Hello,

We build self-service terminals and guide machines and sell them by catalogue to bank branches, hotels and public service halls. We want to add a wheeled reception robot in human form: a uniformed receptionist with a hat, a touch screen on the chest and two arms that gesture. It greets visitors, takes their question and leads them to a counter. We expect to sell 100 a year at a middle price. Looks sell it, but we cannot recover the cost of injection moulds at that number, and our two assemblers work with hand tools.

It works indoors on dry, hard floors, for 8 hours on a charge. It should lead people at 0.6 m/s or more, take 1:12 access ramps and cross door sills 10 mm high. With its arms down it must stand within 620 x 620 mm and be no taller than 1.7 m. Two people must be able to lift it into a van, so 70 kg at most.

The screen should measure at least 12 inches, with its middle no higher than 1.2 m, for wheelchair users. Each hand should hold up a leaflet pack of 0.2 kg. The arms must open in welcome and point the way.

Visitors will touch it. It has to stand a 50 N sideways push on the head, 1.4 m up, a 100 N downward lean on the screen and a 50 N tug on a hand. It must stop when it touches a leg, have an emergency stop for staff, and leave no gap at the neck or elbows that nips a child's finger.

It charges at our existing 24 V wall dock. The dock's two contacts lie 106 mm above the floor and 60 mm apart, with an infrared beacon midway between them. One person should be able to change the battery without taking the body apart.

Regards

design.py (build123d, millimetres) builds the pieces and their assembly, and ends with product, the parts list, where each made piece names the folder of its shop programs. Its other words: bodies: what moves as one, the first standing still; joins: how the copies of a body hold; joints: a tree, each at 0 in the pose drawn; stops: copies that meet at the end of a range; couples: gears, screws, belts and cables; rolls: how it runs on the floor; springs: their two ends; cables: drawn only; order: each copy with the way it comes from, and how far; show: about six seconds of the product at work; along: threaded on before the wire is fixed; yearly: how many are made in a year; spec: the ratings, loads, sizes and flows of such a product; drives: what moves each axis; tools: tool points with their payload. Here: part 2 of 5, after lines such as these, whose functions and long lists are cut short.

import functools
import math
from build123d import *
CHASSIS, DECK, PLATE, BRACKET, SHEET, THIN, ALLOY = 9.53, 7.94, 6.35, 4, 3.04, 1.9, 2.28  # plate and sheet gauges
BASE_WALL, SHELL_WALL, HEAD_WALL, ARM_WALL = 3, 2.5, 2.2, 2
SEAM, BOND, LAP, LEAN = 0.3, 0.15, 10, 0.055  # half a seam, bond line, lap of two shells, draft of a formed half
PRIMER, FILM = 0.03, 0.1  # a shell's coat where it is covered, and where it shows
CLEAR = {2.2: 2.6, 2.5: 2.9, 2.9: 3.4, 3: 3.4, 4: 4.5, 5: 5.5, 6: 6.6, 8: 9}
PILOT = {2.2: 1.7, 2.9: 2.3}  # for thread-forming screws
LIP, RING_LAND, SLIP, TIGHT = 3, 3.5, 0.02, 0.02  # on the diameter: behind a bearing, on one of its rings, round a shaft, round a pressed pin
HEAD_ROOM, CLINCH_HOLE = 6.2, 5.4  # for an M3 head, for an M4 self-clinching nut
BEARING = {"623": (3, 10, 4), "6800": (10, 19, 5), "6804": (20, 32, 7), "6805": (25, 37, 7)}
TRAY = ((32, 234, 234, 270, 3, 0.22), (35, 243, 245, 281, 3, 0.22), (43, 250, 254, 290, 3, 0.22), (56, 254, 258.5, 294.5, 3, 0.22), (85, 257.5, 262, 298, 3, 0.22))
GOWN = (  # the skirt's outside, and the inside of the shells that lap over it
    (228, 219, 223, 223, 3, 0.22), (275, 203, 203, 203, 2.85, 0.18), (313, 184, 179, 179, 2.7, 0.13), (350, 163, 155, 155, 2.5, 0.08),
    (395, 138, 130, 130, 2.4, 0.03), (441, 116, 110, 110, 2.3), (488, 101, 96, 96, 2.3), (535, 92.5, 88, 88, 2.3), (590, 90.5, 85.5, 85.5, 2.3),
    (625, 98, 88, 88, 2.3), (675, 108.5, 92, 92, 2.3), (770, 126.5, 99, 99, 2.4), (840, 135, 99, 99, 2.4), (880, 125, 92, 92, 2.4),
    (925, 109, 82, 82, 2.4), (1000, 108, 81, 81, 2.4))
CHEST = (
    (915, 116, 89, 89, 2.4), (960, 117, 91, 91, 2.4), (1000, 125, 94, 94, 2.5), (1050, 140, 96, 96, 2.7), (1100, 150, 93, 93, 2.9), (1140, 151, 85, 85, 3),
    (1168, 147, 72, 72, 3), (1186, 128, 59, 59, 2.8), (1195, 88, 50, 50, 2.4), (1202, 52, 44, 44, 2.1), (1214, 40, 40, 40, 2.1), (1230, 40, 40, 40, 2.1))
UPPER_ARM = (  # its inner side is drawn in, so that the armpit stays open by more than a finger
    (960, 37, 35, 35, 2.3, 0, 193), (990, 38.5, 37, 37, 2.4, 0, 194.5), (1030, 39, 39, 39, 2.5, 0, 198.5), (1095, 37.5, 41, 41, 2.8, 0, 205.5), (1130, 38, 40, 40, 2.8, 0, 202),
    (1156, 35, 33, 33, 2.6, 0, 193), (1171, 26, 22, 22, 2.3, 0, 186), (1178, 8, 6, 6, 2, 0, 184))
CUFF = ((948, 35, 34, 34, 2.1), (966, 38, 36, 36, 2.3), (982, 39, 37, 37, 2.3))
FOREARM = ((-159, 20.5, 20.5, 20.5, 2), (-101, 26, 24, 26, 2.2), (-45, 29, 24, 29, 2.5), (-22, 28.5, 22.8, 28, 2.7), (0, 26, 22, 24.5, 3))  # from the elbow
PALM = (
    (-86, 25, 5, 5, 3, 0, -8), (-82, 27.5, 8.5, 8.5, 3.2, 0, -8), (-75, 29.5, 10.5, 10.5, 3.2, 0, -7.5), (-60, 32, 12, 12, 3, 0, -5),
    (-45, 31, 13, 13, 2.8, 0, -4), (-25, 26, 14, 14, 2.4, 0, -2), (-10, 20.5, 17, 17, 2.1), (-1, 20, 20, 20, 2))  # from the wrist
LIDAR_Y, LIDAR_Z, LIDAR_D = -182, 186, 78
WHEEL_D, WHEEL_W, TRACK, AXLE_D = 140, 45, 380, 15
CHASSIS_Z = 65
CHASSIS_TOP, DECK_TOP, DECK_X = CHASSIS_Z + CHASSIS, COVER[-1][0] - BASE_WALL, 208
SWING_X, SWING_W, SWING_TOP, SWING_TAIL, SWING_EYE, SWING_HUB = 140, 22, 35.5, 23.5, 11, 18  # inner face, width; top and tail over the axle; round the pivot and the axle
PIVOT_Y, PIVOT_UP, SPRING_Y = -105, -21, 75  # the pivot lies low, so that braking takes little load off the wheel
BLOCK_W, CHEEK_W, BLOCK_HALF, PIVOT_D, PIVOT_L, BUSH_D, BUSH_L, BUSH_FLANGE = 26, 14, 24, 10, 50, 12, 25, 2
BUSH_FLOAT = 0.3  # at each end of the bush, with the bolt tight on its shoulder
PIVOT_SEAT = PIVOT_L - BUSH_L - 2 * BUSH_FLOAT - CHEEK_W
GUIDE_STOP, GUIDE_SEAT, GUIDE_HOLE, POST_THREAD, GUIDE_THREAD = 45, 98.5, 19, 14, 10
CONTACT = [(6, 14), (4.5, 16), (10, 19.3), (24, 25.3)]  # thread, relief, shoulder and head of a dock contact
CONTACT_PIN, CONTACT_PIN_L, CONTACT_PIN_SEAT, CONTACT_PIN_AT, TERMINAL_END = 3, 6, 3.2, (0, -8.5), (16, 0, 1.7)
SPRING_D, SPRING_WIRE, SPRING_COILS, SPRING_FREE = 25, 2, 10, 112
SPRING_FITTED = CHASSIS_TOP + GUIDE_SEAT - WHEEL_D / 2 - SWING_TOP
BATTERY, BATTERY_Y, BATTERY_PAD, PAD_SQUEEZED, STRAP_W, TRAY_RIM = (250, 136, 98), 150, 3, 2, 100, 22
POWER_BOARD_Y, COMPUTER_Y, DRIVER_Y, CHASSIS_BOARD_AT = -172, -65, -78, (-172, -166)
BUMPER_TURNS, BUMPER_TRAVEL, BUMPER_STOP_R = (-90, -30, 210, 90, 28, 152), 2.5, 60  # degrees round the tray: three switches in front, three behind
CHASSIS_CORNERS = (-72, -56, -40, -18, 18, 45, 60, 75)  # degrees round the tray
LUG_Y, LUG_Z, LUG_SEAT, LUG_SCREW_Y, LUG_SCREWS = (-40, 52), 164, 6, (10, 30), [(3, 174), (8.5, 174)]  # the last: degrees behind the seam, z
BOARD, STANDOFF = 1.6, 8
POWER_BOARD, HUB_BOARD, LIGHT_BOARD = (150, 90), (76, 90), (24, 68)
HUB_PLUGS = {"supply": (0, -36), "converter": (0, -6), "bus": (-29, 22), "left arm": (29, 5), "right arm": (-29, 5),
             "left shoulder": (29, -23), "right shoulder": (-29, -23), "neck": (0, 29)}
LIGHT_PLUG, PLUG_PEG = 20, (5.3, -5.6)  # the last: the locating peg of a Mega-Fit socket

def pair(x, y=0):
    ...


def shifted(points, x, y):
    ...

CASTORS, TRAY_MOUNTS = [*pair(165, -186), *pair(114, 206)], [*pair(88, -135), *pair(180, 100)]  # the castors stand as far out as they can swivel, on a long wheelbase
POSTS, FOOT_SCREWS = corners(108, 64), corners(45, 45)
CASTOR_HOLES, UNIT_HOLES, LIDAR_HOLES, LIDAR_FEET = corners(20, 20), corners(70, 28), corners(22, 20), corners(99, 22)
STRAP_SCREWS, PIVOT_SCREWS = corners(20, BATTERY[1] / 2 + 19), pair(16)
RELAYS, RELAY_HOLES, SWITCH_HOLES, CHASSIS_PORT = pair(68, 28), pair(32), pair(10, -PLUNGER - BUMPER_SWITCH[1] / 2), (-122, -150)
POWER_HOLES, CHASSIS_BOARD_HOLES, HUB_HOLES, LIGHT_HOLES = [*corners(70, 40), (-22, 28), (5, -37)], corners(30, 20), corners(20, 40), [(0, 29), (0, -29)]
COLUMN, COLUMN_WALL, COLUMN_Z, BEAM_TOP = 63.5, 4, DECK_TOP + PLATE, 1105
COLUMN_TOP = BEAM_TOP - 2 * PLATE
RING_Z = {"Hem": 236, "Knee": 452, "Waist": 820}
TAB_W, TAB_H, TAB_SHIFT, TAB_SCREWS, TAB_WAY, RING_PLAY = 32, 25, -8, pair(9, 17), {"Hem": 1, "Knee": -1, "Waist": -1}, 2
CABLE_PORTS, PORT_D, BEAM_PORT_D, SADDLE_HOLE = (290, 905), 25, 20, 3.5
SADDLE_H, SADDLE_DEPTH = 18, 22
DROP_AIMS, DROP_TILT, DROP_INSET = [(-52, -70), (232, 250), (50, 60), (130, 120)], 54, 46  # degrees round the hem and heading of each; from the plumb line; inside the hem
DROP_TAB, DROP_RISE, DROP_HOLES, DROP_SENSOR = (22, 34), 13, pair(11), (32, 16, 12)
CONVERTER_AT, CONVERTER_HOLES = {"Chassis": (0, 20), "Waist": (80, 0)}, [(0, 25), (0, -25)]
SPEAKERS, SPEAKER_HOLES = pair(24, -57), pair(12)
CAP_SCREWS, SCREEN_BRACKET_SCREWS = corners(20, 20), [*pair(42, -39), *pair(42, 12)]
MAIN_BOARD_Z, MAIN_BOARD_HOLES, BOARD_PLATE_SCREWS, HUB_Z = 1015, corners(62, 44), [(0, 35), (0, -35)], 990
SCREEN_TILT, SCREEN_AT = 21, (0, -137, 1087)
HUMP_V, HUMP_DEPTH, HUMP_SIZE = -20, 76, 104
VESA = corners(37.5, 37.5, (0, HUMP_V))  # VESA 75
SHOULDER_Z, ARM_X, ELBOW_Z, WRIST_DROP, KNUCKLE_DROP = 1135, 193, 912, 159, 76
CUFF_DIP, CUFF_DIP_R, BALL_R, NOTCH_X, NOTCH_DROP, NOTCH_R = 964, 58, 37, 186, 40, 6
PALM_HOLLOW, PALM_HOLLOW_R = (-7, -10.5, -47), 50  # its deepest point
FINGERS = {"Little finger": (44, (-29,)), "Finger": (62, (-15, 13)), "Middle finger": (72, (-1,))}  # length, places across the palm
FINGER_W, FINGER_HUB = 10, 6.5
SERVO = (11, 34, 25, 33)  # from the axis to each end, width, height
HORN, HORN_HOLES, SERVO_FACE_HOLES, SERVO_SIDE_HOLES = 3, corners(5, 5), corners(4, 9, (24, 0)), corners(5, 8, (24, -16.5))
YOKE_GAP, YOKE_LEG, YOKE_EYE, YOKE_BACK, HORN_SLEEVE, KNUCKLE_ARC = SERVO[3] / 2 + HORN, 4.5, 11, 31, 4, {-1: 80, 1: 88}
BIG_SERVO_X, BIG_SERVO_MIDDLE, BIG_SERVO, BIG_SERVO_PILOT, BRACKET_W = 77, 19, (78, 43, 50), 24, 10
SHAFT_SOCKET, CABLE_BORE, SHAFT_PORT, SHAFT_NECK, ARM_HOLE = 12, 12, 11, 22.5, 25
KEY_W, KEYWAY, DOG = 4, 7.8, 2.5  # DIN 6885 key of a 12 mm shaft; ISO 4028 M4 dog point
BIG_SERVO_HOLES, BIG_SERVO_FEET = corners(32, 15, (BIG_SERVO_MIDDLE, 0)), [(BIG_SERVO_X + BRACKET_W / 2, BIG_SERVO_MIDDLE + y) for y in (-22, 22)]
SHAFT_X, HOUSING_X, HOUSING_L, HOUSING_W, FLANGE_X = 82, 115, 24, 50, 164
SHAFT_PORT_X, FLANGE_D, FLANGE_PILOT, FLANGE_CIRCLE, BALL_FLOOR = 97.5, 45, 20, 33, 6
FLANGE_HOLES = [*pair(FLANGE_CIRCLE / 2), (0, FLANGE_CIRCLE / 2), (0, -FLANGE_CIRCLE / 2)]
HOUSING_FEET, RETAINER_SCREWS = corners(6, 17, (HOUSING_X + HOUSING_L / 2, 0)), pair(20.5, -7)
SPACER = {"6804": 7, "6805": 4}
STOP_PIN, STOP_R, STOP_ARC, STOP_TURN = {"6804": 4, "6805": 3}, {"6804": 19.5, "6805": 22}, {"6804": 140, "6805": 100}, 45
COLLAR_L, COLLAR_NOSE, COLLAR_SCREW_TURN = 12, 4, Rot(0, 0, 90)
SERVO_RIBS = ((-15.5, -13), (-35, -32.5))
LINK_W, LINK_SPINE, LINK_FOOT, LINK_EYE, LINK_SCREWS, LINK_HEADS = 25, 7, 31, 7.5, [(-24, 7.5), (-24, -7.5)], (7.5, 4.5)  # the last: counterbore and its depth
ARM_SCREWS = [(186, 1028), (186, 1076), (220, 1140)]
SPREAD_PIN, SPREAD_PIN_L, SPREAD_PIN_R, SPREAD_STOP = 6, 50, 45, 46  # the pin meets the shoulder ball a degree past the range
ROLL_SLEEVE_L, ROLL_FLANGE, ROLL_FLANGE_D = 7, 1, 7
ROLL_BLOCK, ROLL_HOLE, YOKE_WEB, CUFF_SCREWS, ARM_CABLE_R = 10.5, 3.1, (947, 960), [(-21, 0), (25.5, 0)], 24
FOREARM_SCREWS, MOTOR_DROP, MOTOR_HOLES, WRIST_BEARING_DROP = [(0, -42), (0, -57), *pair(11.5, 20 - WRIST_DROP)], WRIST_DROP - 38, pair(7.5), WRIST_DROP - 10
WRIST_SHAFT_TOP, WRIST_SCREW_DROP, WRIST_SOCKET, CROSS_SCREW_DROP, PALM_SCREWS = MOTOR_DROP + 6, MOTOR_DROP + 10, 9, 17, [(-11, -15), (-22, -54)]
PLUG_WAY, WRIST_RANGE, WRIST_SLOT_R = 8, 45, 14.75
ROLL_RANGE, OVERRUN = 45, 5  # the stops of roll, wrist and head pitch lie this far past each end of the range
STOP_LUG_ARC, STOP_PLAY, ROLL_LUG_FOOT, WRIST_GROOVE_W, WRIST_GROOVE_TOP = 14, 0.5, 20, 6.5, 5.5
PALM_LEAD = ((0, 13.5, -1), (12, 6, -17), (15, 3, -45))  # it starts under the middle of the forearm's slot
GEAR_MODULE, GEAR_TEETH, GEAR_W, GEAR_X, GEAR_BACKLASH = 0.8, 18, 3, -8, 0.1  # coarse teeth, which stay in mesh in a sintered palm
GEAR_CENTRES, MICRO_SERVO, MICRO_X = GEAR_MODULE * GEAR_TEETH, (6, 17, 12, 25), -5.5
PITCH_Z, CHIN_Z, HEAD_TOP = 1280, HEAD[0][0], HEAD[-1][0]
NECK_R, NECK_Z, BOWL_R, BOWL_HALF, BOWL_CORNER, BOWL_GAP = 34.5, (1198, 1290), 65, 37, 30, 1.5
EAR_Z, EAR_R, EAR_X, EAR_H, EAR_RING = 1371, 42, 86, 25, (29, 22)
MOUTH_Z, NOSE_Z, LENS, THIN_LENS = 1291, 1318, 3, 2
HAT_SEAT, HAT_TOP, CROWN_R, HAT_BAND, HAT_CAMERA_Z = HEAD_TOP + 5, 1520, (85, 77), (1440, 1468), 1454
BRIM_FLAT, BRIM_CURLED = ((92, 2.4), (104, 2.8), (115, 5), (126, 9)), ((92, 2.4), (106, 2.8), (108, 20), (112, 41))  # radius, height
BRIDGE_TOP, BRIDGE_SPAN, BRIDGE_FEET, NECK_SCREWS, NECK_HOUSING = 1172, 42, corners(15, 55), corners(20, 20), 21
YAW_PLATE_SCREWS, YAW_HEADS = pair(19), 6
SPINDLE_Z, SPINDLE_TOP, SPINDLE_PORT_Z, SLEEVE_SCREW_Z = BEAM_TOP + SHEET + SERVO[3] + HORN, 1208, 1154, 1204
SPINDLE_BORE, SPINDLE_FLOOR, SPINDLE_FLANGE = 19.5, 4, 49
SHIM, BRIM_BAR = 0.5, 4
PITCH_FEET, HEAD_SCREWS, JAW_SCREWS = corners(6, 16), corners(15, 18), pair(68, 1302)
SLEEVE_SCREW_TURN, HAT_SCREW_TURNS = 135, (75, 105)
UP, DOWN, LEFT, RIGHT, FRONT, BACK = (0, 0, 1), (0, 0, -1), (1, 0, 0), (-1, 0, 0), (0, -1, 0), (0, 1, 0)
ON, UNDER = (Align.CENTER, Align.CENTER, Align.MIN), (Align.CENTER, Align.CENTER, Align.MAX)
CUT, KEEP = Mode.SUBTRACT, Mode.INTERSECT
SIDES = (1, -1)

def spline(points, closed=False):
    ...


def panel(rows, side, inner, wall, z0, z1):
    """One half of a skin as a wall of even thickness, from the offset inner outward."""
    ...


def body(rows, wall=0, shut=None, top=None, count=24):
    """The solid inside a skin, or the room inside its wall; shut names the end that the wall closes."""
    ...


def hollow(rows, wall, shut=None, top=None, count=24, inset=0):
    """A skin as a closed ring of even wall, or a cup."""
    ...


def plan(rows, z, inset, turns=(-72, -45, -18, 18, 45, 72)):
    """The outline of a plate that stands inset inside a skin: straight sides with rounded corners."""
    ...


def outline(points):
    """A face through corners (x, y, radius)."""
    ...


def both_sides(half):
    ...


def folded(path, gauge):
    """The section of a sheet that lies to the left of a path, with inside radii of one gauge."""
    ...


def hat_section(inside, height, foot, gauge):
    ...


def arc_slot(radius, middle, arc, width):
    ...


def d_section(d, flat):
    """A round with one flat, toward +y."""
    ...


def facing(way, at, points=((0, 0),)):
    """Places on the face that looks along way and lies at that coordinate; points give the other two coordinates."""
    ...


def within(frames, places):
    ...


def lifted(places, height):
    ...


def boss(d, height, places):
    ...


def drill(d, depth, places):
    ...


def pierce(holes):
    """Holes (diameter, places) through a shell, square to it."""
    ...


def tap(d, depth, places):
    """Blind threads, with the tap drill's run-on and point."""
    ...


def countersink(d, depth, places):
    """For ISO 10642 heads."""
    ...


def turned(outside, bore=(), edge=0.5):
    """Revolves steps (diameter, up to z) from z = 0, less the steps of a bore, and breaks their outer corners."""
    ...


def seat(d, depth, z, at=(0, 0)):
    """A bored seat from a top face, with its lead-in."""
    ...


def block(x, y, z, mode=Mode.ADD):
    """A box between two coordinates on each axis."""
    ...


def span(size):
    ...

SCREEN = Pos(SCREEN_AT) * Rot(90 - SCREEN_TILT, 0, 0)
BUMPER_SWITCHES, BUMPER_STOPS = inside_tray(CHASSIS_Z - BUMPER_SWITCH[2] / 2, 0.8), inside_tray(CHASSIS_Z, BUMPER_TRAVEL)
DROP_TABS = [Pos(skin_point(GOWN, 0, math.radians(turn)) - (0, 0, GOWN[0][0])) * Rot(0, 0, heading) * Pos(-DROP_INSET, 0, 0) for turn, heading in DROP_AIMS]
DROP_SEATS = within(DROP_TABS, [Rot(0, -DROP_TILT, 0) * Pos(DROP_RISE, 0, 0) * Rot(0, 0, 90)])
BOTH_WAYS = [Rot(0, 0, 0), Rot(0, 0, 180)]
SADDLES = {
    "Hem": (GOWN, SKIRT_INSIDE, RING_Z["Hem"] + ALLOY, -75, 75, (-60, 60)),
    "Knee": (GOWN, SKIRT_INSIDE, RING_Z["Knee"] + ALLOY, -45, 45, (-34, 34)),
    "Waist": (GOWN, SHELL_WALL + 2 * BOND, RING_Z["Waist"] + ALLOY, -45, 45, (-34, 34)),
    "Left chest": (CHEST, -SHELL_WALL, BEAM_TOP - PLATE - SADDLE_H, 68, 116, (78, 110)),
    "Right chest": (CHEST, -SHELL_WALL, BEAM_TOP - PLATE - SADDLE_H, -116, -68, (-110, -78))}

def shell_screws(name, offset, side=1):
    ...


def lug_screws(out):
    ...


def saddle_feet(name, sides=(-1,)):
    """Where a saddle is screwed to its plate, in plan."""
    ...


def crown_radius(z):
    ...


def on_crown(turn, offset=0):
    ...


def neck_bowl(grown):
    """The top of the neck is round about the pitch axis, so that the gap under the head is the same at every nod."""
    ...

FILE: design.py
def make_ear():
    outer, inner = EAR_RING
    with BuildPart() as ear:
        revolve(Plane.XZ * outline([
            (EAR_R - 2, 0, 0), (EAR_R, 0, 0), (EAR_R, 16, 2), (EAR_R - 3, 17, 0), (EAR_R - 5, EAR_H, 3), (0, EAR_H, 0),
            (0, EAR_H - 4, 0), (EAR_R - 7, EAR_H - 4, 0), (EAR_R - 5, 15, 0), (EAR_R - 2, 13, 0)]), Axis.Z)
        with BuildSketch(Plane.XY.offset(EAR_H)):  # groove for the light ring
            Circle(outer + 0.3)
            Circle(inner - 0.3, mode=CUT)
        extrude(amount=-THIN_LENS, mode=CUT)
        for middle in (0, 180):
            extrude(arc_slot((outer + inner) / 2, middle, 110, 3), EAR_H, dir=UP, mode=CUT)
        boss(5.5, 8, facing(DOWN, EAR_H - 4, LIGHT_HOLES))
        drill(PILOT[2.2], 7, facing(DOWN, EAR_H - 12, LIGHT_HOLES))
    return ear.part


def make_ear_lens():
    with BuildPart() as ring:
        with BuildSketch():
            Circle(EAR_RING[0])
            Circle(EAR_RING[1], mode=CUT)
        extrude(amount=THIN_LENS)
    return ring.part


def brim_section(turn):
    """The brim lies nearly flat in front and behind, and curls up over the ears."""
    t = min(max((abs(math.cos(math.radians(turn))) - 0.45) / 0.53, 0), 1)
    curl = t * t * (3 - 2 * t)
    line = Edge.make_bezier(*(Vector(a) * (1 - curl) + Vector(b) * curl for a, b in zip(BRIM_FLAT, BRIM_CURLED)))
    under, over = ([line @ (k / 8) + Vector(UP).cross(line % (k / 8)) * way * 1.4 for k in range(9)] for way in (-1, 1))
    wire = Wire([spline(under), Edge.make_line(under[-1], over[-1]), spline(over[::-1]), Edge.make_line(over[0], under[0])])
    return Rot(0, 0, turn) * Pos(0, 0, HEAD_TOP) * Rot(90, 0, 0) * wire


def make_hat_brim():
    collar = [crown_radius(z) - SHELL_WALL - 0.2 for z in (HAT_SEAT, HAT_SEAT + 8)]
    with BuildPart() as brim:
        add(Solid.make_loft([brim_section(turn) for turn in range(-90, 91, 6)]))
        mirror(about=Plane.YZ)
        revolve(Plane.XZ * outline([
            (76, HEAD_TOP, 0), (96, HEAD_TOP, 0), (96, HAT_SEAT, 0), (collar[0], HAT_SEAT, 0), (collar[1], HAT_SEAT + 8, 0),
            (collar[1] - 2, HAT_SEAT + 8, 0), (76, HAT_SEAT, 0)]), Axis.Z)
        block(span(158), span(70), (HEAD_TOP, HEAD_TOP + BRIM_BAR))  # bar on the head's deck
        top = HAT_CAMERA_Z + 6
        lug = outline([(70, HEAD_TOP, 0), (80, HEAD_TOP, 0), (80, HAT_SEAT + 8, 0), (crown_radius(top - 16) - SHELL_WALL, top - 16, 0), (crown_radius(top) - SHELL_WALL, top, 0), (70, top, 0)])
        for turn in HAT_SCREW_TURNS:
            revolve(Rot(0, 0, turn - 4) * (Plane.XZ * lug), Axis.Z, 8)
        drill(PILOT[2.9], 14, [on_crown(turn) for turn in HAT_SCREW_TURNS])
        drill(CLEAR[2.9], BRIM_BAR, facing(DOWN, HEAD_TOP, HEAD_SCREWS))
    return brim.part


def crown_form(inset, run_on=0):
    with BuildPart() as form:
        low, top = HAT_SEAT - run_on, HAT_TOP - inset
        revolve(Plane.XZ * outline([(0, low, 0), (crown_radius(low) - inset, low, 0), (crown_radius(top) - inset, top, 10 - inset), (0, top, 0)]), Axis.Z)
    return form.part


def hat_holes(camera=19, screws=CLEAR[2.9]):
    """The camera sits in the band and the screws bear on the crown, so that the band may seat 2 mm high or low on its cone."""
    return [(camera, [on_crown(270)]), (screws, [on_crown(turn) for turn in HAT_SCREW_TURNS])]


def make_hat_crown():
    with BuildPart() as crown:
        add(crown_form(0, -BOND))
        add(crown_form(SHELL_WALL, 1), mode=CUT)
        pierce(hat_holes())
    return crown.part


def make_hat_band():
    with BuildPart() as band:
        revolve(Plane.XZ * outline([(crown_radius(z) + out, z, 0) for z, out in zip((*HAT_BAND, *HAT_BAND[::-1]), (1.9, 1.9, BOND, BOND))]), Axis.Z)
        pierce(hat_holes(14.5, 10))
    return band.part


def sleeve_screw(radius):
    return [Rot(0, 0, SLEEVE_SCREW_TURN) * place for place in facing(LEFT, radius, [(0, SLEEVE_SCREW_Z)])]


def make_neck_sleeve():
    with BuildPart() as neck:
        for wall, mode in ((0, Mode.ADD), (ARM_WALL, CUT)):
            add(neck_bowl(-wall), mode=mode)
            with Locations((0, 0, NECK_Z[0])):
                Cylinder(NECK_R - wall, CHIN_Z - NECK_Z[0], align=ON, mode=mode)
        block(span(200), span(200), NECK_Z, KEEP)
        drill(2 * YOKE_EYE, 2 * BOWL_HALF, facing(LEFT, BOWL_HALF, [(0, PITCH_Z)]))  # a driver reaches the head frame's screws
        with BuildSketch(Plane.XY.offset(SLEEVE_SCREW_Z - 5)):  # hub on the spindle's flange
            Circle(NECK_R - 1)
            Circle(SPINDLE_FLANGE / 2 + 0.2, mode=CUT)
        extrude(amount=10)
        drill(CLEAR[3], 15, sleeve_screw(36))
        drill(6.5, 8, sleeve_screw(36))
    return neck.part


# ================================================================ arm shells and hands
def cuff_dip(gap):
    """The cuff's rim dips in front and behind."""
    with BuildSketch(Plane.XZ.offset(-60)) as sketch:
        with Locations((0, CUFF_DIP + CUFF_DIP_R + 0.2)):
            Circle(CUFF_DIP_R - gap)
            Rectangle(130, 200, align=(Align.CENTER, Align.MIN))
    return sketch.sketch


def clamp_bosses(side, clamps):
    """Bosses along y. Those of both halves bear on a link of that gauge, whose front face is at y = face."""
    for point, face, gauge in zip(*clamps):
        boss(9 if side > 0 else 7, 70, facing((0, side, 0), face + gauge * (side > 0), [point]))


def clamp_heads(clamps, hand=1):
    return [facing(BACK, face + 5, [(hand * x, z)])[0] for (x, z), face, _ in zip(*clamps)]


def clamp_holes(side, clamps):
    heads = clamp_heads(clamps)
    if side < 0:
        drill(PILOT[2.9], 9, lifted(heads, -5))
    else:
        drill(CLEAR[2.9], 6, heads)
        drill(6.2, 50, lifted(heads, 50))


ARM_CLAMPS = (ARM_SCREWS, (LINK_W / 2 - SEAM, LINK_W / 2 - SEAM, 0), (SEAM, SEAM, 0))
FOREARM_CLAMPS = (FOREARM_SCREWS, (SERVO[2] / 2, SERVO[2] / 2, 0, 0), (ALLOY, ALLOY, 0, 0))
PALM_CLAMPS = (PALM_SCREWS, (0, 0), (0, 0))


@functools.cache
def upper_arm_shell(side):
    with BuildPart() as bosses:
        clamp_bosses(side, ARM_CLAMPS)
        if side < 0:  # two bosses reach through the link's eyes, up to these shoulders
            boss(10.5, 40, facing(FRONT, -LINK_W / 2, ARM_SCREWS[:2]))
        add(body(UPPER_ARM, ARM_WALL / 2, "top"), mode=KEEP)
    with BuildPart() as shell:
        add(hollow(UPPER_ARM, ARM_WALL, "top"))
        block((100, 300), (0, 60 * side), (900, 1200), KEEP)
        extrude(Pos(ARM_X, 0, 0) * cuff_dip(SEAM), 120, mode=KEEP)
        add(bosses.part)
        clamp_holes(side, ARM_CLAMPS)
        with BuildSketch(Plane.YZ.offset(NOTCH_X)):  # notch round the shoulder ball; under the ball it stays open by more than a finger
            with Locations((0, SHOULDER_Z - NOTCH_DROP)):
                RectangleRounded(2 * (YOKE_GAP + YOKE_LEG) + 1, 99, NOTCH_R, align=(Align.CENTER, Align.MIN))
        extrude(amount=-40, mode=CUT)
    return shell.part


def mirrored(part):
    with BuildPart() as other:
        add(part.mirror(Plane.YZ))
    return other.part


def make_left_upper_arm_front():
    return upper_arm_shell(-1)


def make_left_upper_arm_rear():
    return upper_arm_shell(1)


def make_right_upper_arm_front():
    return mirrored(upper_arm_shell(-1))


def make_right_upper_arm_rear():
    return mirrored(upper_arm_shell(1))


def stop_slot(radius, width, travel):
    """An arc in front of a joint's axis, whose ends stop the lug."""
    return arc_slot(radius, 270, STOP_LUG_ARC + 2 * (travel + OVERRUN - math.degrees(STOP_PLAY / radius)), width)


def stop_lug(radius, slot_width):
    return arc_slot(radius, 270, STOP_LUG_ARC, slot_width - 2 * STOP_PLAY)


def make_elbow_cuff():
    with BuildPart() as cuff:
        add(body(CUFF, count=4))
        drill(2 * YOKE_BACK + 2, CUFF_DIP - CUFF[0][0], facing(UP, CUFF_DIP - 3))
        with BuildSketch(Plane.XY.offset(CUFF_DIP)):
            RectangleRounded(71, 67, 30)
        extrude(amount=20, mode=CUT)
        extrude(cuff_dip(0), 120, mode=CUT)
        drill(28, 3, facing(UP, CUFF_DIP))  # the floor keeps the roll bearing in
        for turn in BOTH_WAYS:  # the slot in front stops the yoke's lug, and the elbow's lead swings in the one behind
            extrude(Pos(0, 0, CUFF_DIP) * turn * stop_slot(ARM_CABLE_R, PLUG_WAY, ROLL_RANGE), 3, dir=DOWN, mode=CUT)
        countersink(3, 3, facing(DOWN, CUFF_DIP - 3, CUFF_SCREWS))
    return cuff.part


def yoke_legs(axis_z, top):
    """Two legs round a servo: one is screwed to its horn, the other holds the idler bearing."""
    for x in (YOKE_GAP, -YOKE_GAP - YOKE_LEG):
        block((x, x + YOKE_LEG), span(2 * YOKE_EYE), (axis_z, top))
        boss(2 * YOKE_EYE, YOKE_LEG, facing(LEFT, x, [(0, axis_z)]))


def yoke_holes(axis_z):
    """The horn's screws clamp knurled sleeves, not the nylon; the sleeves carry the torque in shear."""
    horn = shifted(HORN_HOLES, 0, axis_z)
    drill(HORN_SLEEVE, 10, facing(RIGHT, YOKE_GAP, horn))
    drill(5.2, 10, facing(RIGHT, YOKE_GAP + YOKE_LEG, horn))
    drill(BEARING["623"][1] + 0.1, 12, facing(LEFT, -YOKE_GAP, [(0, axis_z)]))


def make_shoulder_ball():
    """A yoke on the shoulder shaft's flange. The arm swings outward in it, to pass the screen. A tug turns the servo back until the link's pin lies in the two prongs."""
    face, low = ARM_X - FLANGE_X, FLANGE_D / 2 + 1
    with BuildPart() as room:
        Sphere(BALL_R - 3, rotation=(0, 90, 0))
        block(span(80), span(80), (-40, -YOKE_EYE))
        block(span(2 * YOKE_GAP), (-40, face - BALL_FLOOR), span(80), KEEP)
    with BuildPart() as ball:
        Sphere(BALL_R, rotation=(0, 90, 0))
        side = outline([(-12, -5, 9), (14, -low, 0), (face, -low, 0), (face, 40, 0), (2, 40, 0)])
        extrude(Plane.YZ * side, YOKE_GAP + YOKE_LEG, both=True, mode=KEEP)
        add(room.part, mode=CUT)
        prong = outline([(-6, 7, 0), (-41, -15, 6), (-41, -31, 0), (-38, -34, 0), (-26.5, -low, 3), (15, -low, 0), (15, 7, 0)])
        for x in (YOKE_GAP, -YOKE_GAP - YOKE_LEG):
            extrude(Plane.YZ.offset(x) * prong, YOKE_LEG)
        drill(SPREAD_PIN, SPREAD_PIN_L, within([Rot(-SPREAD_STOP, 0, 0)], facing(LEFT, SPREAD_PIN_L / 2, [(0, -SPREAD_PIN_R)])))
        yoke_holes(0)
        drill(FLANGE_PILOT + 0.2, BALL_FLOOR, facing(BACK, face))
        drill(CLEAR[4], BALL_FLOOR, within([Rot(0, 45, 0)], facing(BACK, face, FLANGE_HOLES)))
    return ball.part


def make_elbow_yoke():
    """Its hood and its bridge lap the forearm's knuckle. The bent forearm stays a finger's 12 mm under the cuff."""
    (low, top), wide = YOKE_WEB, FOREARM[-1][1]
    with BuildPart() as yoke:
        extrude(Pos(0, 0, ELBOW_Z + 1.5) * outline(both_sides([(wide, -YOKE_EYE, 1.5), (wide, YOKE_BACK - 0.5, 18)])), low - ELBOW_Z - 1.5)
        extrude(Pos(0, 0, ELBOW_Z) * outline(both_sides([(YOKE_GAP, -YOKE_BACK, 0), (YOKE_GAP, YOKE_BACK - 2.5, 10.5)])), low - ELBOW_Z, mode=CUT)
        yoke_legs(ELBOW_Z, low)
        block(span(2 * YOKE_GAP), (-YOKE_EYE, 0), (ELBOW_Z + FOREARM[-1][2] + 2.5, low))
        revolve(Plane.XZ * outline([
            (0, low, 0), (YOKE_BACK, low, 1), (YOKE_BACK, low + 4, 0), (13, low + 4, 3), (13, top, 0), (0, top, 0)]), Axis.Z)
        block(span(ROLL_LUG_FOOT), (-ARM_CABLE_R - PLUG_WAY / 2, 0), (low, top))  # a buttress, and on it the lug that stops the roll
        extrude(Plane.XY.offset(top) * stop_lug(ARM_CABLE_R, PLUG_WAY), CUFF_DIP - STOP_PLAY - top, dir=UP)
        yoke_holes(ELBOW_Z)
        with BuildSketch(Plane.XY.offset(low)):  # for the lead and its plug
            with Locations((0, ARM_CABLE_R - 0.5)):
                SlotOverall(14, PLUG_WAY)
        extrude(amount=top - low, mode=CUT)
        drill(6.2, 2.5, facing(UP, top))  # pilot of the roll hub
        drill(HORN_SLEEVE, ROLL_SLEEVE_L, facing(UP, top, HORN_HOLES))
        drill(ROLL_FLANGE_D + 0.4, 25, facing(UP, top - ROLL_SLEEVE_L, HORN_HOLES))  # the forearm hangs on the flanges of four sleeves
    return yoke.part


def forearm_shell(side):
    _, outer, width = BEARING["6800"]
    with BuildPart() as inside:
        for rib in SERVO_RIBS:  # they hold the elbow servo, so that the shell takes its torque off the link
            block(span(60), (0, 30 * side), rib)
            block(span(SERVO[3] + 0.6), (-SERVO[2] / 2 - 0.1, SERVO[2] / 2 + ALLOY + 0.1), rib, CUT)
            block((-3, 15), (SERVO[2] / 2, 30), rib, CUT)  # way for the elbow's lead
        clamp_bosses(side, FOREARM_CLAMPS)
        block(span(60), (0, 30 * side), (1 - WRIST_DROP, 3 - WRIST_BEARING_DROP))  # bulkhead for the wrist bearing
        add(body(FOREARM, ARM_WALL / 2), mode=KEEP)
    with BuildPart() as shell:
        add(hollow(FOREARM, ARM_WALL))
        block(span(80), (0, 40 * side), span(400), KEEP)
        add(inside.part)
        clamp_holes(side, FOREARM_CLAMPS)
        for way in SIDES:  # room for the yoke's legs
            block((way * (YOKE_GAP - 0.8), way * 40), span(80), (-YOKE_EYE - 1, 10), CUT)
        revolve(shell.faces().filter_by(Plane.XY).sort_by(Axis.Z)[-1], Axis((0, 0, 0), (side, 0, 0)), KNUCKLE_ARC[side])  # a knuckle round the elbow's axis keeps fingers out
        block(span(5.5), (0, 40), (0, 40), CUT)  # the elbow's lead comes in here
        drill(outer + 0.1, width + 0.1, facing(UP, 0.05 - WRIST_BEARING_DROP))
        drill(15, 15, facing(UP, 4 - WRIST_BEARING_DROP))
        extrude(Plane.XY.offset(4 - WRIST_BEARING_DROP) * arc_slot(WRIST_SLOT_R, 90, 2 * WRIST_RANGE, PLUG_WAY), 15, dir=DOWN, mode=CUT)  # the finger servo's plug passes, and its lead swings
        if side < 0:  # groove for the palm's lug
            extrude(Plane.XY.offset(-WRIST_DROP) * stop_slot(WRIST_SLOT_R, WRIST_GROOVE_W, WRIST_RANGE), WRIST_GROOVE_TOP, dir=UP, mode=CUT)
    return shell.part


def make_forearm_front():
    return forearm_shell(-1)


def make_forearm_rear():
    return forearm_shell(1)


def phalanges(joints):
    """A digit through its joints (x, y, z, radius), with a knuckle at each but the first."""
    for a, b in zip(joints, joints[1:]):
        way = Vector(b[:3]) - Vector(a[:3])
        with Locations(Location(Plane(a[:3], z_dir=way))):
            Cone(a[3] - 0.3, b[3] - 0.3, way.length, align=ON)
        with Locations(Location(Plane(b[:3], z_dir=way))):
            Sphere(b[3])


def cross_screw(y):
    return facing(BACK, y, [(0, -CROSS_SCREW_DROP)])


def palm_hollow(wall):
    with Locations(Vector(PALM_HOLLOW) + Vector(FRONT) * PALM_HOLLOW_R):
        Sphere(PALM_HOLLOW_R + wall, mode=CUT)


@functools.cache
def palm_half(side):
    short, long, wide, high = MICRO_SERVO
    pinion = GEAR_CENTRES - KNUCKLE_DROP
    with BuildPart() as room:  # hollow, but for webs round the wrist shaft, the screws and the servo
        add(body(PALM, ARM_WALL))
        block(span(100), span(100), (pinion - 4, -4), KEEP)
        block((-15, 7), span(100), (-29, 0), CUT)
        block((MICRO_X - GEAR_W - 4, 50), span(100), (-100, pinion + long + 2), CUT)
        drill(9, 100, facing(BACK, 50, PALM_SCREWS[1:]))
        palm_hollow(ARM_WALL)
    with BuildPart() as palm:
        add(body(PALM))
        if side < 0:
            palm_hollow(0)
            phalanges([(8, -1, -28, 9.5), (23, -11, -56, 8), (26, -19, -73, 6.5), (25.5, -24, -87, 5.5)])  # thumb
            with BuildSketch(Plane.XY.offset(PALM[-1][0])):  # the lug that stops the wrist
                add(stop_lug(WRIST_SLOT_R, WRIST_GROOVE_W))
            extrude(amount=WRIST_GROOVE_TOP - STOP_PLAY - PALM[-1][0])
        block(span(100), (0, 50 * side), span(220), KEEP)
        add(room.part, mode=CUT)
        for x in (x for _, places in FINGERS.values() for x in places):
            block((x - FINGER_W / 2 - 0.4 - 5 * (x < -20), x + FINGER_W / 2 + 0.4), span(25), (-100, FINGER_HUB + 0.5 - KNUCKLE_DROP), CUT)
        drill(4.2, 60, facing(LEFT, 18.4, [(0, -KNUCKLE_DROP)]))
        drill(GEAR_CENTRES + 2 * GEAR_MODULE + 0.8, GEAR_W + 2, facing(LEFT, MICRO_X, [(0, -KNUCKLE_DROP), (0, pinion)]))
        block((MICRO_X - 0.1, MICRO_X + high + 0.1), span(wide), (pinion - short - 0.1, pinion + long + 0.1), CUT)
        drill(9.6, 27, facing(UP, 0))
        if side > 0:  # for the cross screw and the finger servo's plug
            drill(CLEAR[3], 8, cross_screw(8))
            drill(HEAD_ROOM, 12, cross_screw(20))
            for start, end, before in zip(PALM_LEAD, PALM_LEAD[1:], (5, 0)):
                way = Vector(start) - end
                drill(PLUG_WAY, before + way.length + 2, lifted([Location(Plane(start, z_dir=way))], before))
        clamp_holes(side, PALM_CLAMPS)
    return palm.part


def make_left_palm():
    return palm_half(-1)


def make_left_hand_back():
    return palm_half(1)


def make_right_palm():
    return mirrored(palm_half(-1))


def make_right_hand_back():
    return mirrored(palm_half(1))


def finger(length):
    with BuildPart() as digit:
        phalanges([(0, 0, 0, 4), (0, -0.5, -16, 6.2), (0, -2.5, -0.6 * length, 5.9), (0, -0.12 * length, 5 - length, 5)])
        boss(2 * FINGER_HUB, FINGER_W, facing(LEFT, -FINGER_W / 2))
        extrude(Plane.YZ * d_section(4.1, 0.5), FINGER_W, both=True, mode=CUT)
    return digit.part


def make_little_finger():
    return finger(FINGERS["Little finger"][0])


def make_finger():
    return finger(FINGERS["Finger"][0])


def make_middle_finger():
    return finger(FINGERS["Middle finger"][0])


# ================================================================ chassis
def patterns(points, centres):
    return [point for centre in centres for point in shifted(points, *centre)]


PIVOT_X, GUIDE_X = SWING_X - BUSH_FLANGE - BUSH_FLOAT, SWING_X + SWING_W / 2
CHEEK_X, QUARTER = PIVOT_X + BUSH_L + 2 * BUSH_FLOAT, [Rot(0, 0, 90)]
BLOCK_FEET = [(s * x, PIVOT_Y + y) for s in SIDES for x in (PIVOT_X - BLOCK_W / 2, CHEEK_X + CHEEK_W / 2) for y, _ in PIVOT_SCREWS]
RELAY_PLACES, BASE_CONVERTER = (within(facing(UP, CHASSIS_TOP, points), QUARTER) for points in (RELAYS, [CONVERTER_AT["Chassis"]]))
BASE_STANDOFFS = [(-x, POWER_BOARD_Y - y) for x, y in POWER_HOLES] + shifted(CHASSIS_BOARD_HOLES, *CHASSIS_BOARD_AT)


def through(gauge, *holes):
    """Holes (diameter, points) through a flat that lies on z = 0."""
    for d, points in holes:
        drill(d, gauge, facing(UP, gauge, points))


def in_plan(places, points):
    return [(p.position.X, p.position.Y) for p in within(places, facing(UP, 0, points))]


def make_chassis_plate():
    with BuildPart() as plate:
        with BuildSketch():
            add(plan(TRAY, CHASSIS_Z, 10, CHASSIS_CORNERS))
            with Locations(*in_plan(BUMPER_STOPS, [(0, -BUMPER_STOP_R)])):  # a lobe over each switch stops the bumper
                Circle(BUMPER_STOP_R)
            for s in SIDES:  # wheel wells
                well = [(280, -78, 0), (132, -78, 5), (132, -22, 5), (100, -22, 8), (100, 22, 8), (132, 22, 5), (132, 48, 8), (165, 48, 5), (165, 78, 8), (280, 78, 0)]
                add(outline([(s * x, y, r) for x, y, r in well]), mode=CUT)
        extrude(amount=CHASSIS)
        through(
            CHASSIS, (6, patterns(CASTOR_HOLES, CASTORS)), (CLEAR[6], POSTS + BLOCK_FEET), (CLEAR[5], pair(GUIDE_X, SPRING_Y)), (BEAM_PORT_D, [CHASSIS_PORT]),
            (4, shifted(STRAP_SCREWS, 0, BATTERY_Y) + TRAY_MOUNTS + shifted(UNIT_HOLES, 0, COMPUTER_Y) + shifted(LIDAR_FEET, 0, LIDAR_Y) + in_plan(RELAY_PLACES, RELAY_HOLES)),
            (CLEAR[4], in_plan(BASE_CONVERTER, CONVERTER_HOLES)), (3, BASE_STANDOFFS + in_plan(BUMPER_SWITCHES, SWITCH_HOLES)))
    return plate.part


def make_deck():
    with BuildPart() as deck:
        extrude(outline(both_sides([(52, LIDAR_Y + 4, 4), (52, -130, 8), (DECK_X, -130, 15), (DECK_X, LUG_Y[1] + 3, 15), (178, 130, 15)])), DECK)  # its tongue shuts the cover's slot behind the lidar
        through(DECK, (44, [(0, 0)]), (LIDAR_D + 4, [(0, LIDAR_Y)]), (8, FOOT_SCREWS), (4, shifted(UNIT_HOLES, 0, DRIVER_Y)))
        tap(4, 8, within([Pos(0, 0, DECK - DECK_TOP)], lug_screws(0)))
        countersink(6, DECK, facing(UP, DECK, POSTS))
    return deck.part

def make_deck_post():
    length = DECK_TOP - DECK - CHASSIS_TOP
    with BuildPart() as post:
        turned([(24, length)])
        tap(6, POST_THREAD, facing(DOWN, 0) + facing(UP, length))
    return post.part


def make_swing_arm():
    """The wheel's axle lies on z, with y upward."""
    nose, tail, low, high = PIVOT_Y - SWING_EYE, SPRING_Y + 17, PIVOT_UP - SWING_EYE, PIVOT_UP + SWING_EYE
    with BuildPart() as arm:
        extrude(outline([
            (nose, low, 10), (-90, low, 30), (-66, -SWING_HUB, 10), (16, -SWING_HUB, 14), (46, SWING_TAIL, 12), (tail, SWING_TAIL, 2), (tail, SWING_TOP, 2),
            (-16, SWING_TOP, 30), (-78, high, 15), (nose, high, 10)]), SWING_W)
        seat(AXLE_D, SWING_W, SWING_W)
        seat(BUSH_D, SWING_W, SWING_W, (PIVOT_Y, PIVOT_UP))
        drill(GUIDE_HOLE, SWING_TOP - SWING_TAIL, facing(BACK, SWING_TOP, [(SPRING_Y, SWING_W / 2)]))
        drill(6, SWING_HUB, facing(FRONT, -SWING_HUB, [(0, SWING_W / 2)]))
    return arm.part


def pivot_lug(width):
    """One side of the fork that hangs under the chassis plate."""
    foot = CHASSIS_Z - WHEEL_D / 2 - PIVOT_UP
    extrude(outline(both_sides([(BLOCK_HALF, -SWING_EYE, 8), (BLOCK_HALF, foot, 1)])), width)
    tap(6, 12, facing(BACK, foot, shifted(PIVOT_SCREWS, 0, width / 2)))


def make_pivot_block():
    with BuildPart() as pivot:
        pivot_lug(BLOCK_W)
        seat(PIVOT_D, PIVOT_SEAT, BLOCK_W)
        through(BLOCK_W, (8, [(0, 0)]))
    return pivot.part


def make_pivot_cheek():
    with BuildPart() as cheek:
        pivot_lug(CHEEK_W)
        seat(PIVOT_D, CHEEK_W, CHEEK_W)
    return cheek.part


def make_spring_guide():
    """Its shoulder stops the swing arm; its head is the spring's upper seat."""
    with BuildPart() as guide:
        turned([(9, GUIDE_STOP), (19.5, GUIDE_SEAT), (27, GUIDE_SEAT + 4)])
        tap(5, GUIDE_THREAD, facing(DOWN, 0))
    return guide.part


def make_wheel_spring():
    with BuildPart() as spring:
        turned([(SPRING_D, SPRING_FITTED)], [(SPRING_D - 2 * SPRING_WIRE, SPRING_FITTED)], 0)
    return spring.part


def make_battery_tray():
    """The pack slides in from behind, between two rims and up to two stops."""
    side, front = (size / 2 + THIN + 1 for size in BATTERY[:2])
    with BuildPart() as tray:
        extrude(Plane.XZ * folded([(-side, TRAY_RIM), (-side, 0), (side, 0), (side, TRAY_RIM)], THIN), front - 8, both=True)
        for x, _ in pair(70):
            extrude(Plane.YZ.offset(x) * folded([(-front, TRAY_RIM), (-front, 0), (0, 0)], THIN), 20, both=True)
        with BuildSketch():
            RectangleRounded(60, 2 * STRAP_SCREWS[-1][1] + 16, 4)
        extrude(amount=THIN)
        through(THIN, (5, STRAP_SCREWS))
    return tray.part


def make_battery_strap():
    """Shuts the tray and holds the pack down. Its two screws stand behind the hem, open to the sky."""
    back, top = BATTERY[1] / 2 + 1, BATTERY[2] + PAD_SQUEEZED
    with BuildPart() as strap:
        extrude(Plane.YZ * folded([(-15, top), (back, top), (back, 0), (STRAP_SCREWS[-1][1] + 8, 0)], SHEET), STRAP_W / 2, both=True)
        through(SHEET, (5.5, STRAP_SCREWS[2:]))
    return strap.part


def make_battery_pad():
    with BuildPart() as pad:
        with BuildSketch():
            RectangleRounded(STRAP_W - 10, 26, 5)
        extrude(amount=BATTERY_PAD)
    return pad.part


def make_lidar_bracket():
    top = LIDAR_Z - CHASSIS_TOP
    with BuildPart() as bracket:
        extrude(Plane.XZ * hat_section(82, top - ALLOY, 108, ALLOY), 32, both=True)
        through(ALLOY, (5.5, LIDAR_FEET))
        drill(CLEAR[3], ALLOY, facing(UP, top, LIDAR_HOLES))
        drill(16, ALLOY, facing(UP, top))
    return bracket.part


def make_dock_contact():
    """Its shoulder is longer than the cover is thick, so that nuts and terminal clamp metal only. A pin under its head keeps it from turning."""
    with BuildPart() as contact:
        turned(CONTACT, edge=0.5)
        drill(CONTACT_PIN - TIGHT, CONTACT_PIN_SEAT, facing(DOWN, CONTACT[2][1], [CONTACT_PIN_AT]))
    return contact.part


def bare_board(size, hole, holes, *pegged):
    with BuildPart() as board:
        Box(*size, BOARD, align=ON)
        through(BOARD, (hole, holes), *((3, shifted([PLUG_PEG], *plug)) for plug in pegged))
    return board.part


def make_power_board():
    return bare_board(POWER_BOARD, 3.2, POWER_HOLES)


def make_servo_hub_board():
    return bare_board(HUB_BOARD, 3.2, HUB_HOLES, HUB_PLUGS["converter"])


def make_light_board():
    return bare_board(LIGHT_BOARD, 2.7, LIGHT_HOLES)


# ================================================================ column
def tab_screws(name, out):
    points = [(TAB_SHIFT + along, RING_Z[name] + ALLOY / 2 + TAB_WAY[name] * rise) for along, rise in TAB_SCREWS]
    return facing(LEFT, COLUMN / 2 + out, points) + facing(BACK, COLUMN / 2 + out, points)


def make_column():
    with BuildPart() as column:
        with BuildSketch(Plane.XY.offset(COLUMN_Z)):
            RectangleRounded(COLUMN, COLUMN, 2 * COLUMN_WALL)
            RectangleRounded(COLUMN - 2 * COLUMN_WALL, COLUMN - 2 * COLUMN_WALL, COLUMN_WALL, mode=CUT)
        extrude(amount=COLUMN_TOP - COLUMN_Z)
        for s in SIDES:
            drill(PORT_D, COLUMN_WALL, facing((0, s, 0), s * COLUMN / 2, [(0, z) for z in CABLE_PORTS]))
        drill(4, COLUMN_WALL, [place for name in RING_Z for place in tab_screws(name, 0)] + facing(BACK, COLUMN / 2, shifted(BOARD_PLATE_SCREWS, 0, MAIN_BOARD_Z)))
        drill(3, COLUMN_WALL, facing(FRONT, -COLUMN / 2, shifted(HUB_HOLES, 0, HUB_Z)))
    return column.part


def make_column_foot():
    with BuildPart() as foot:
        with BuildSketch():
            RectangleRounded(120, 120, 8)
        extrude(amount=PLATE)
        through(PLATE, (44, [(0, 0)]), (CLEAR[8], FOOT_SCREWS))
    return foot.part


def make_column_cap():
    with BuildPart() as cap:
        with BuildSketch():
            RectangleRounded(COLUMN - 2, COLUMN - 2, 2 * COLUMN_WALL - 1)
        extrude(amount=PLATE)
        through(PLATE, (6, CAP_SCREWS))
    return cap.part


def ring_plate(name, *holes):
    """A former that slides down the column with play. Its two tabs meet neighbouring faces, so the tube's size doesn't matter."""
    bend, free, relief = COLUMN / 2 + 2 * ALLOY, -COLUMN / 2 - RING_PLAY, 3
    with BuildPart() as plate:
        with BuildSketch():
            add(plan(GOWN, RING_Z[name] + 6, 6 if name != "Waist" else 1))
            add(outline([(free, free, 2), (bend + relief, free, 2), (bend + relief, bend + relief, 2), (free, bend + relief, 2)]), mode=CUT)
        extrude(amount=ALLOY)
        way, face = TAB_WAY[name], ALLOY * (TAB_WAY[name] < 0)
        tab = folded([(COLUMN / 2, ALLOY / 2 + way * TAB_H), (COLUMN / 2, face), (bend + relief + 1, face)][::way], ALLOY)
        for plane in (Plane.XZ.offset(-TAB_SHIFT), Plane.YZ.offset(TAB_SHIFT)):
            extrude(plane * tab, TAB_W / 2, both=True)
        drill(5, ALLOY, within([Pos(0, 0, -RING_Z[name])], tab_screws(name, ALLOY)))
        through(ALLOY, (CLEAR[2.9], saddle_feet(name, SIDES)), *holes)
    return plate.part


def make_hem_plate():
    """Four tabs aim the drop sensors out through the gap under the hem, at the floor 300 ahead of the castors and outside their tracks."""
    length, width = DROP_TAB
    tab = Plane.XZ * folded([(-8, 0), (0, 0), (length * math.cos(math.radians(DROP_TILT)), length * math.sin(math.radians(DROP_TILT)))], ALLOY)
    with BuildPart() as plate:
        add(ring_plate("Hem", (10, [(s * x, y) for s in SIDES for x in (110, 130, 150) for y in (-40, -20, 0, 20)])))  # air inlets
        with BuildSketch():
            with Locations(*within(DROP_TABS, [Pos(34, 0, 0)])):
                RectangleRounded(80, width + 8, 1.5)
        extrude(amount=ALLOY, mode=CUT)
        for place in DROP_TABS:
            extrude(place * tab, width / 2, both=True)
        drill(CLEAR[3], ALLOY, within(DROP_SEATS, facing(DOWN, 0, DROP_HOLES)))
    return plate.part


def make_knee_plate():
    return ring_plate("Knee", (36, pair(70)))  # air ways


def make_waist_plate():
    return ring_plate("Waist", (CLEAR[4], patterns(SPEAKER_HOLES, SPEAKERS) + shifted(CONVERTER_HOLES, *CONVERTER_AT["Waist"])), (44, [(-82, 0)]))


def saddle(name, side=-1):
    rows, face, z, x0, x1, _ = SADDLES[name]
    with BuildPart() as piece:
        add(panel(rows, side, face - SADDLE_DEPTH, SADDLE_DEPTH - 0.05, max(z - 18, rows[0][0]), z + SADDLE_H + 16))
        block((x0, x1), (300 * side, 0), (z, z + SADDLE_H), KEEP)
        drill(5, 11, shell_screws(name, face + 1, side))
        drill(PILOT[2.9], 12, facing(DOWN, z, saddle_feet(name, [side])) if rows is GOWN else facing(UP, z + SADDLE_H, saddle_feet(name)))
    return piece.part


def make_hem_saddle():
    return saddle("Hem")


def make_rear_hem_saddle():
    return saddle("Hem", 1)


def make_knee_saddle():
    return saddle("Knee")


def make_waist_saddle():
    return saddle("Waist")


def make_left_chest_saddle():
    return saddle("Left chest")


def make_right_chest_saddle():
    return saddle("Right chest")


# ================================================================ chest frame and shoulders
YAW_SERVO_HOLES = [(y, x) for x, y in SERVO_FACE_HOLES]
CHEST_SADDLE_FEET = saddle_feet("Left chest", SIDES) + saddle_feet("Right chest", SIDES)
BEAM_PORTS = [*pair(94, -33), *pair(42, 70)]


def make_shoulder_beam():
    with BuildPart() as beam:
        with BuildSketch():
            add(plan(CHEST, BEAM_TOP, 4))
            with Locations((0, -104)):
                RectangleRounded(124, 80, 8, mode=CUT)
        extrude(amount=PLATE)
        sides = lambda points: [(s * x, y) for s in SIDES for x, y in points]
        through(
            PLATE, (CLEAR[6], [*CAP_SCREWS, (0, 0)]), (CLEAR[5], sides(HOUSING_FEET)), (5.5, sides(BIG_SERVO_FEET)), (5, SCREEN_BRACKET_SCREWS),
            (4, BRIDGE_FEET + YAW_PLATE_SCREWS), (SADDLE_HOLE, CHEST_SADDLE_FEET), (BEAM_PORT_D, BEAM_PORTS), (YAW_HEADS, YAW_SERVO_HOLES))
    return beam.part


def make_yaw_servo_plate():
    """The yaw servo lifts out on it after two screws from above. The heads of the servo's own screws stand in holes of the beam and clock it."""
    with BuildPart() as plate:
        extrude(outline(both_sides([(25, -SERVO[0], 4), (25, 8, 4), (14, 8, 2), (14, SERVO[1], 3)])), SHEET)
        through(SHEET, (CLEAR[5], [(0, 0)]), (CLEAR[3], YAW_SERVO_HOLES), (CLEAR[4], YAW_PLATE_SCREWS))
    return plate.part


def make_board_plate():
    with BuildPart() as plate:
        with BuildSketch():
            RectangleRounded(140, 104, 6)
        extrude(amount=SHEET)
        through(SHEET, (CLEAR[4], BOARD_PLATE_SCREWS), (3, MAIN_BOARD_HOLES))
    return plate.part


def make_screen_bracket():
    low = (SCREEN * Pos(0, HUMP_V - 50, -HUMP_DEPTH - PRIMER)).position
    top = BEAM_TOP - PLATE
    bend = low.Y + (top - low.Z) * math.tan(math.radians(SCREEN_TILT))
    with BuildPart() as bracket:
        extrude(Plane.YZ * folded([(24, top), (bend, top), (low.Y, low.Z)], BRACKET), 51, both=True)
        with BuildSketch(Plane.XY.offset(top)):
            RectangleRounded(COLUMN + 2, COLUMN + 2, 4)
        extrude(amount=-BRACKET, mode=CUT)
        drill(CLEAR[5], BRACKET, facing(UP, top, SCREEN_BRACKET_SCREWS))
        drill(CLINCH_HOLE, BRACKET, within([SCREEN], facing(UP, -HUMP_DEPTH - PRIMER, VESA)))
        drill(PORT_D, BRACKET, within([SCREEN], facing(UP, -HUMP_DEPTH - PRIMER, [(0, HUMP_V)])))
    return bracket.part


def make_screen_backing_plate():
    """Lies in the screen housing, so that its four screws don't bear on the thin formed wall."""
    with BuildPart() as plate:
        with BuildSketch():
            RectangleRounded(88, 88, 6)
        extrude(amount=THIN)
        through(THIN, (CLEAR[4], shifted(VESA, 0, -HUMP_V)), (PORT_D, [(0, 0)]))
    return plate.part


def make_shoulder_servo_bracket():
    """Its bore takes the servo's pilot at the bearings' height; its foot is screwed down once the output is in the shaft."""
    foot, (long, high, _) = BEAM_TOP - SHOULDER_Z, BIG_SERVO
    with BuildPart() as bracket:
        extrude(Pos(BIG_SERVO_MIDDLE, 0, 0) * outline(both_sides([(long / 2, foot, 1), (long / 2, high / 2, 4)])), BRACKET_W)
        seat(BIG_SERVO_PILOT, BRACKET_W, BRACKET_W)
        through(BRACKET_W, (CLEAR[4], BIG_SERVO_HOLES))
        tap(4, 11, facing(FRONT, foot, [(y, x - BIG_SERVO_X) for x, y in BIG_SERVO_FEET]))
    return bracket.part


def bearing_seat(size, length):
    """For two bearings and their spacer, from the top face down to a lip."""
    _, outer, width = BEARING[size]
    seat(outer, 2 * width + SPACER[size], length)
    through(length, (outer - LIP, [(0, 0)]))


def make_shoulder_housing():
    foot = BEAM_TOP - SHOULDER_Z
    with BuildPart() as housing:
        extrude(outline(both_sides([(HOUSING_W / 2, foot, 1), (HOUSING_W / 2, 23, 12)])), HOUSING_L)
        bearing_seat("6804", HOUSING_L)
        tap(3, 8, facing(UP, HOUSING_L, RETAINER_SCREWS))
        tap(5, 11, facing(FRONT, foot, [(y, x - HOUSING_X) for x, y in HOUSING_FEET]))
    return housing.part


def make_stop_plate():
    """Keeps the shoulder's bearings in; the stop pin runs in its slot."""
    with BuildPart() as plate:
        with BuildSketch():
            add(outline(both_sides([(28, -22, 6), (28, 26, 14)])))
            add(arc_slot(STOP_R["6804"], 90, STOP_ARC["6804"], STOP_PIN["6804"] + 0.8), mode=CUT)
            Circle(BEARING["6804"][1] / 2 - 2, mode=CUT)
        extrude(amount=SHEET)
        countersink(3, SHEET, facing(DOWN, 0, RETAINER_SCREWS))
    return plate.part


def spacer(size):
    outer = BEARING[size][1]
    with BuildPart() as ring:
        turned([(outer - 0.1, SPACER[size])], [(outer - RING_LAND, SPACER[size])], 0.3)
    return ring.part


def make_shoulder_spacer():
    return spacer("6804")


def make_neck_spacer():
    return spacer("6805")


def collar_screw(size, radius=None):
    return within([COLLAR_SCREW_TURN], facing(FRONT, -(radius or STOP_R[size] + STOP_PIN[size]), [(0, (COLLAR_L - COLLAR_NOSE) / 2)]))


def collar(size):
    """Bears on the inner ring and carries the stop pin. Its screw's dog point clocks it in a hole of the shaft."""
    bore = BEARING[size][0]
    with BuildPart() as ring:
        turned([(2 * (STOP_R[size] + STOP_PIN[size]), COLLAR_L - COLLAR_NOSE), (bore + RING_LAND, COLLAR_L)], [(bore + SLIP, COLLAR_L)], 0.3)
        through(COLLAR_L - COLLAR_NOSE, (STOP_PIN[size] - TIGHT, [(0, STOP_R[size])]))
        drill(4, STOP_R[size], collar_screw(size))
    return ring.part


def make_shoulder_collar():
    return collar("6804")


def make_neck_collar():
    return collar("6805")


def make_shoulder_shaft():
    bore, _, width = BEARING["6804"]
    face = FLANGE_X - SHAFT_X
    with BuildPart() as shaft:
        turned([(bore, HOUSING_X + 2 * width + SPACER["6804"] - SHAFT_X), (SHAFT_NECK, face - 6), (FLANGE_D, face), (FLANGE_PILOT, face + 2.5)], [(CABLE_BORE, face + 2.5)])
        block((0, KEYWAY), span(KEY_W), (0, SHAFT_SOCKET), CUT)  # the keyway runs out into the cable port
        drill(SHAFT_PORT, bore / 2, facing(LEFT, bore / 2, [(0, SHAFT_PORT_X - SHAFT_X)]))
        drill(DOG, bore / 2, within([Pos(0, 0, HOUSING_X - COLLAR_L - SHAFT_X) * Rot(0, 0, -90)], collar_screw("6804", bore / 2)))
        drill(4, 6, facing(UP, face, FLANGE_HOLES))
    return shaft.part


# ================================================================ insides of the arms
ROLL_Z = CUFF_DIP + ROLL_BLOCK
LINK_SERVO_SCREWS = facing(FRONT, -SERVO[2] / 2 - LINK_SPINE, shifted(SERVO_SIDE_HOLES, 0, (SERVO[3] + LINK_W) / 2))


def make_arm_link():
    """The upper arm's spine, with x down from the shoulder and y outward. A tug of 50 N at the hand stresses it to 95 MPa."""
    face, top, foot = -SERVO[2] / 2, 13, SHOULDER_Z - ROLL_Z
    eyes = [(SHOULDER_Z - z, x - ARM_X) for x, z in ARM_SCREWS[:2]]
    (low, out), (high, _) = eyes
    with BuildPart() as link:
        extrude(outline([
            (top, face - LINK_SPINE, 2), (foot - 32, face - LINK_SPINE, 20), (foot - 8, -LINK_FOOT, 4), (foot, -LINK_FOOT, 1), (foot, face, 1),
            (low + 12, face, 7), (low + 6, out + 7, 6), (low - 6, out + 7, 6), (low - 12, face, 7),
            (high + 14, face, 7), (SPREAD_PIN_R + 6, 7, 8), (SPREAD_PIN_R - 7, 7, 6), (SPREAD_PIN_R - 7, face, 7), (top, face, 1)]), LINK_W)
        through(LINK_W, (LINK_EYE, eyes), (SPREAD_PIN - TIGHT, [(SPREAD_PIN_R, 0)]))
        countersink(3, LINK_SPINE, LINK_SERVO_SCREWS)
        tap(4, 11.5, facing(LEFT, foot, shifted(LINK_SCREWS, 0, LINK_W / 2)))
    return link.part
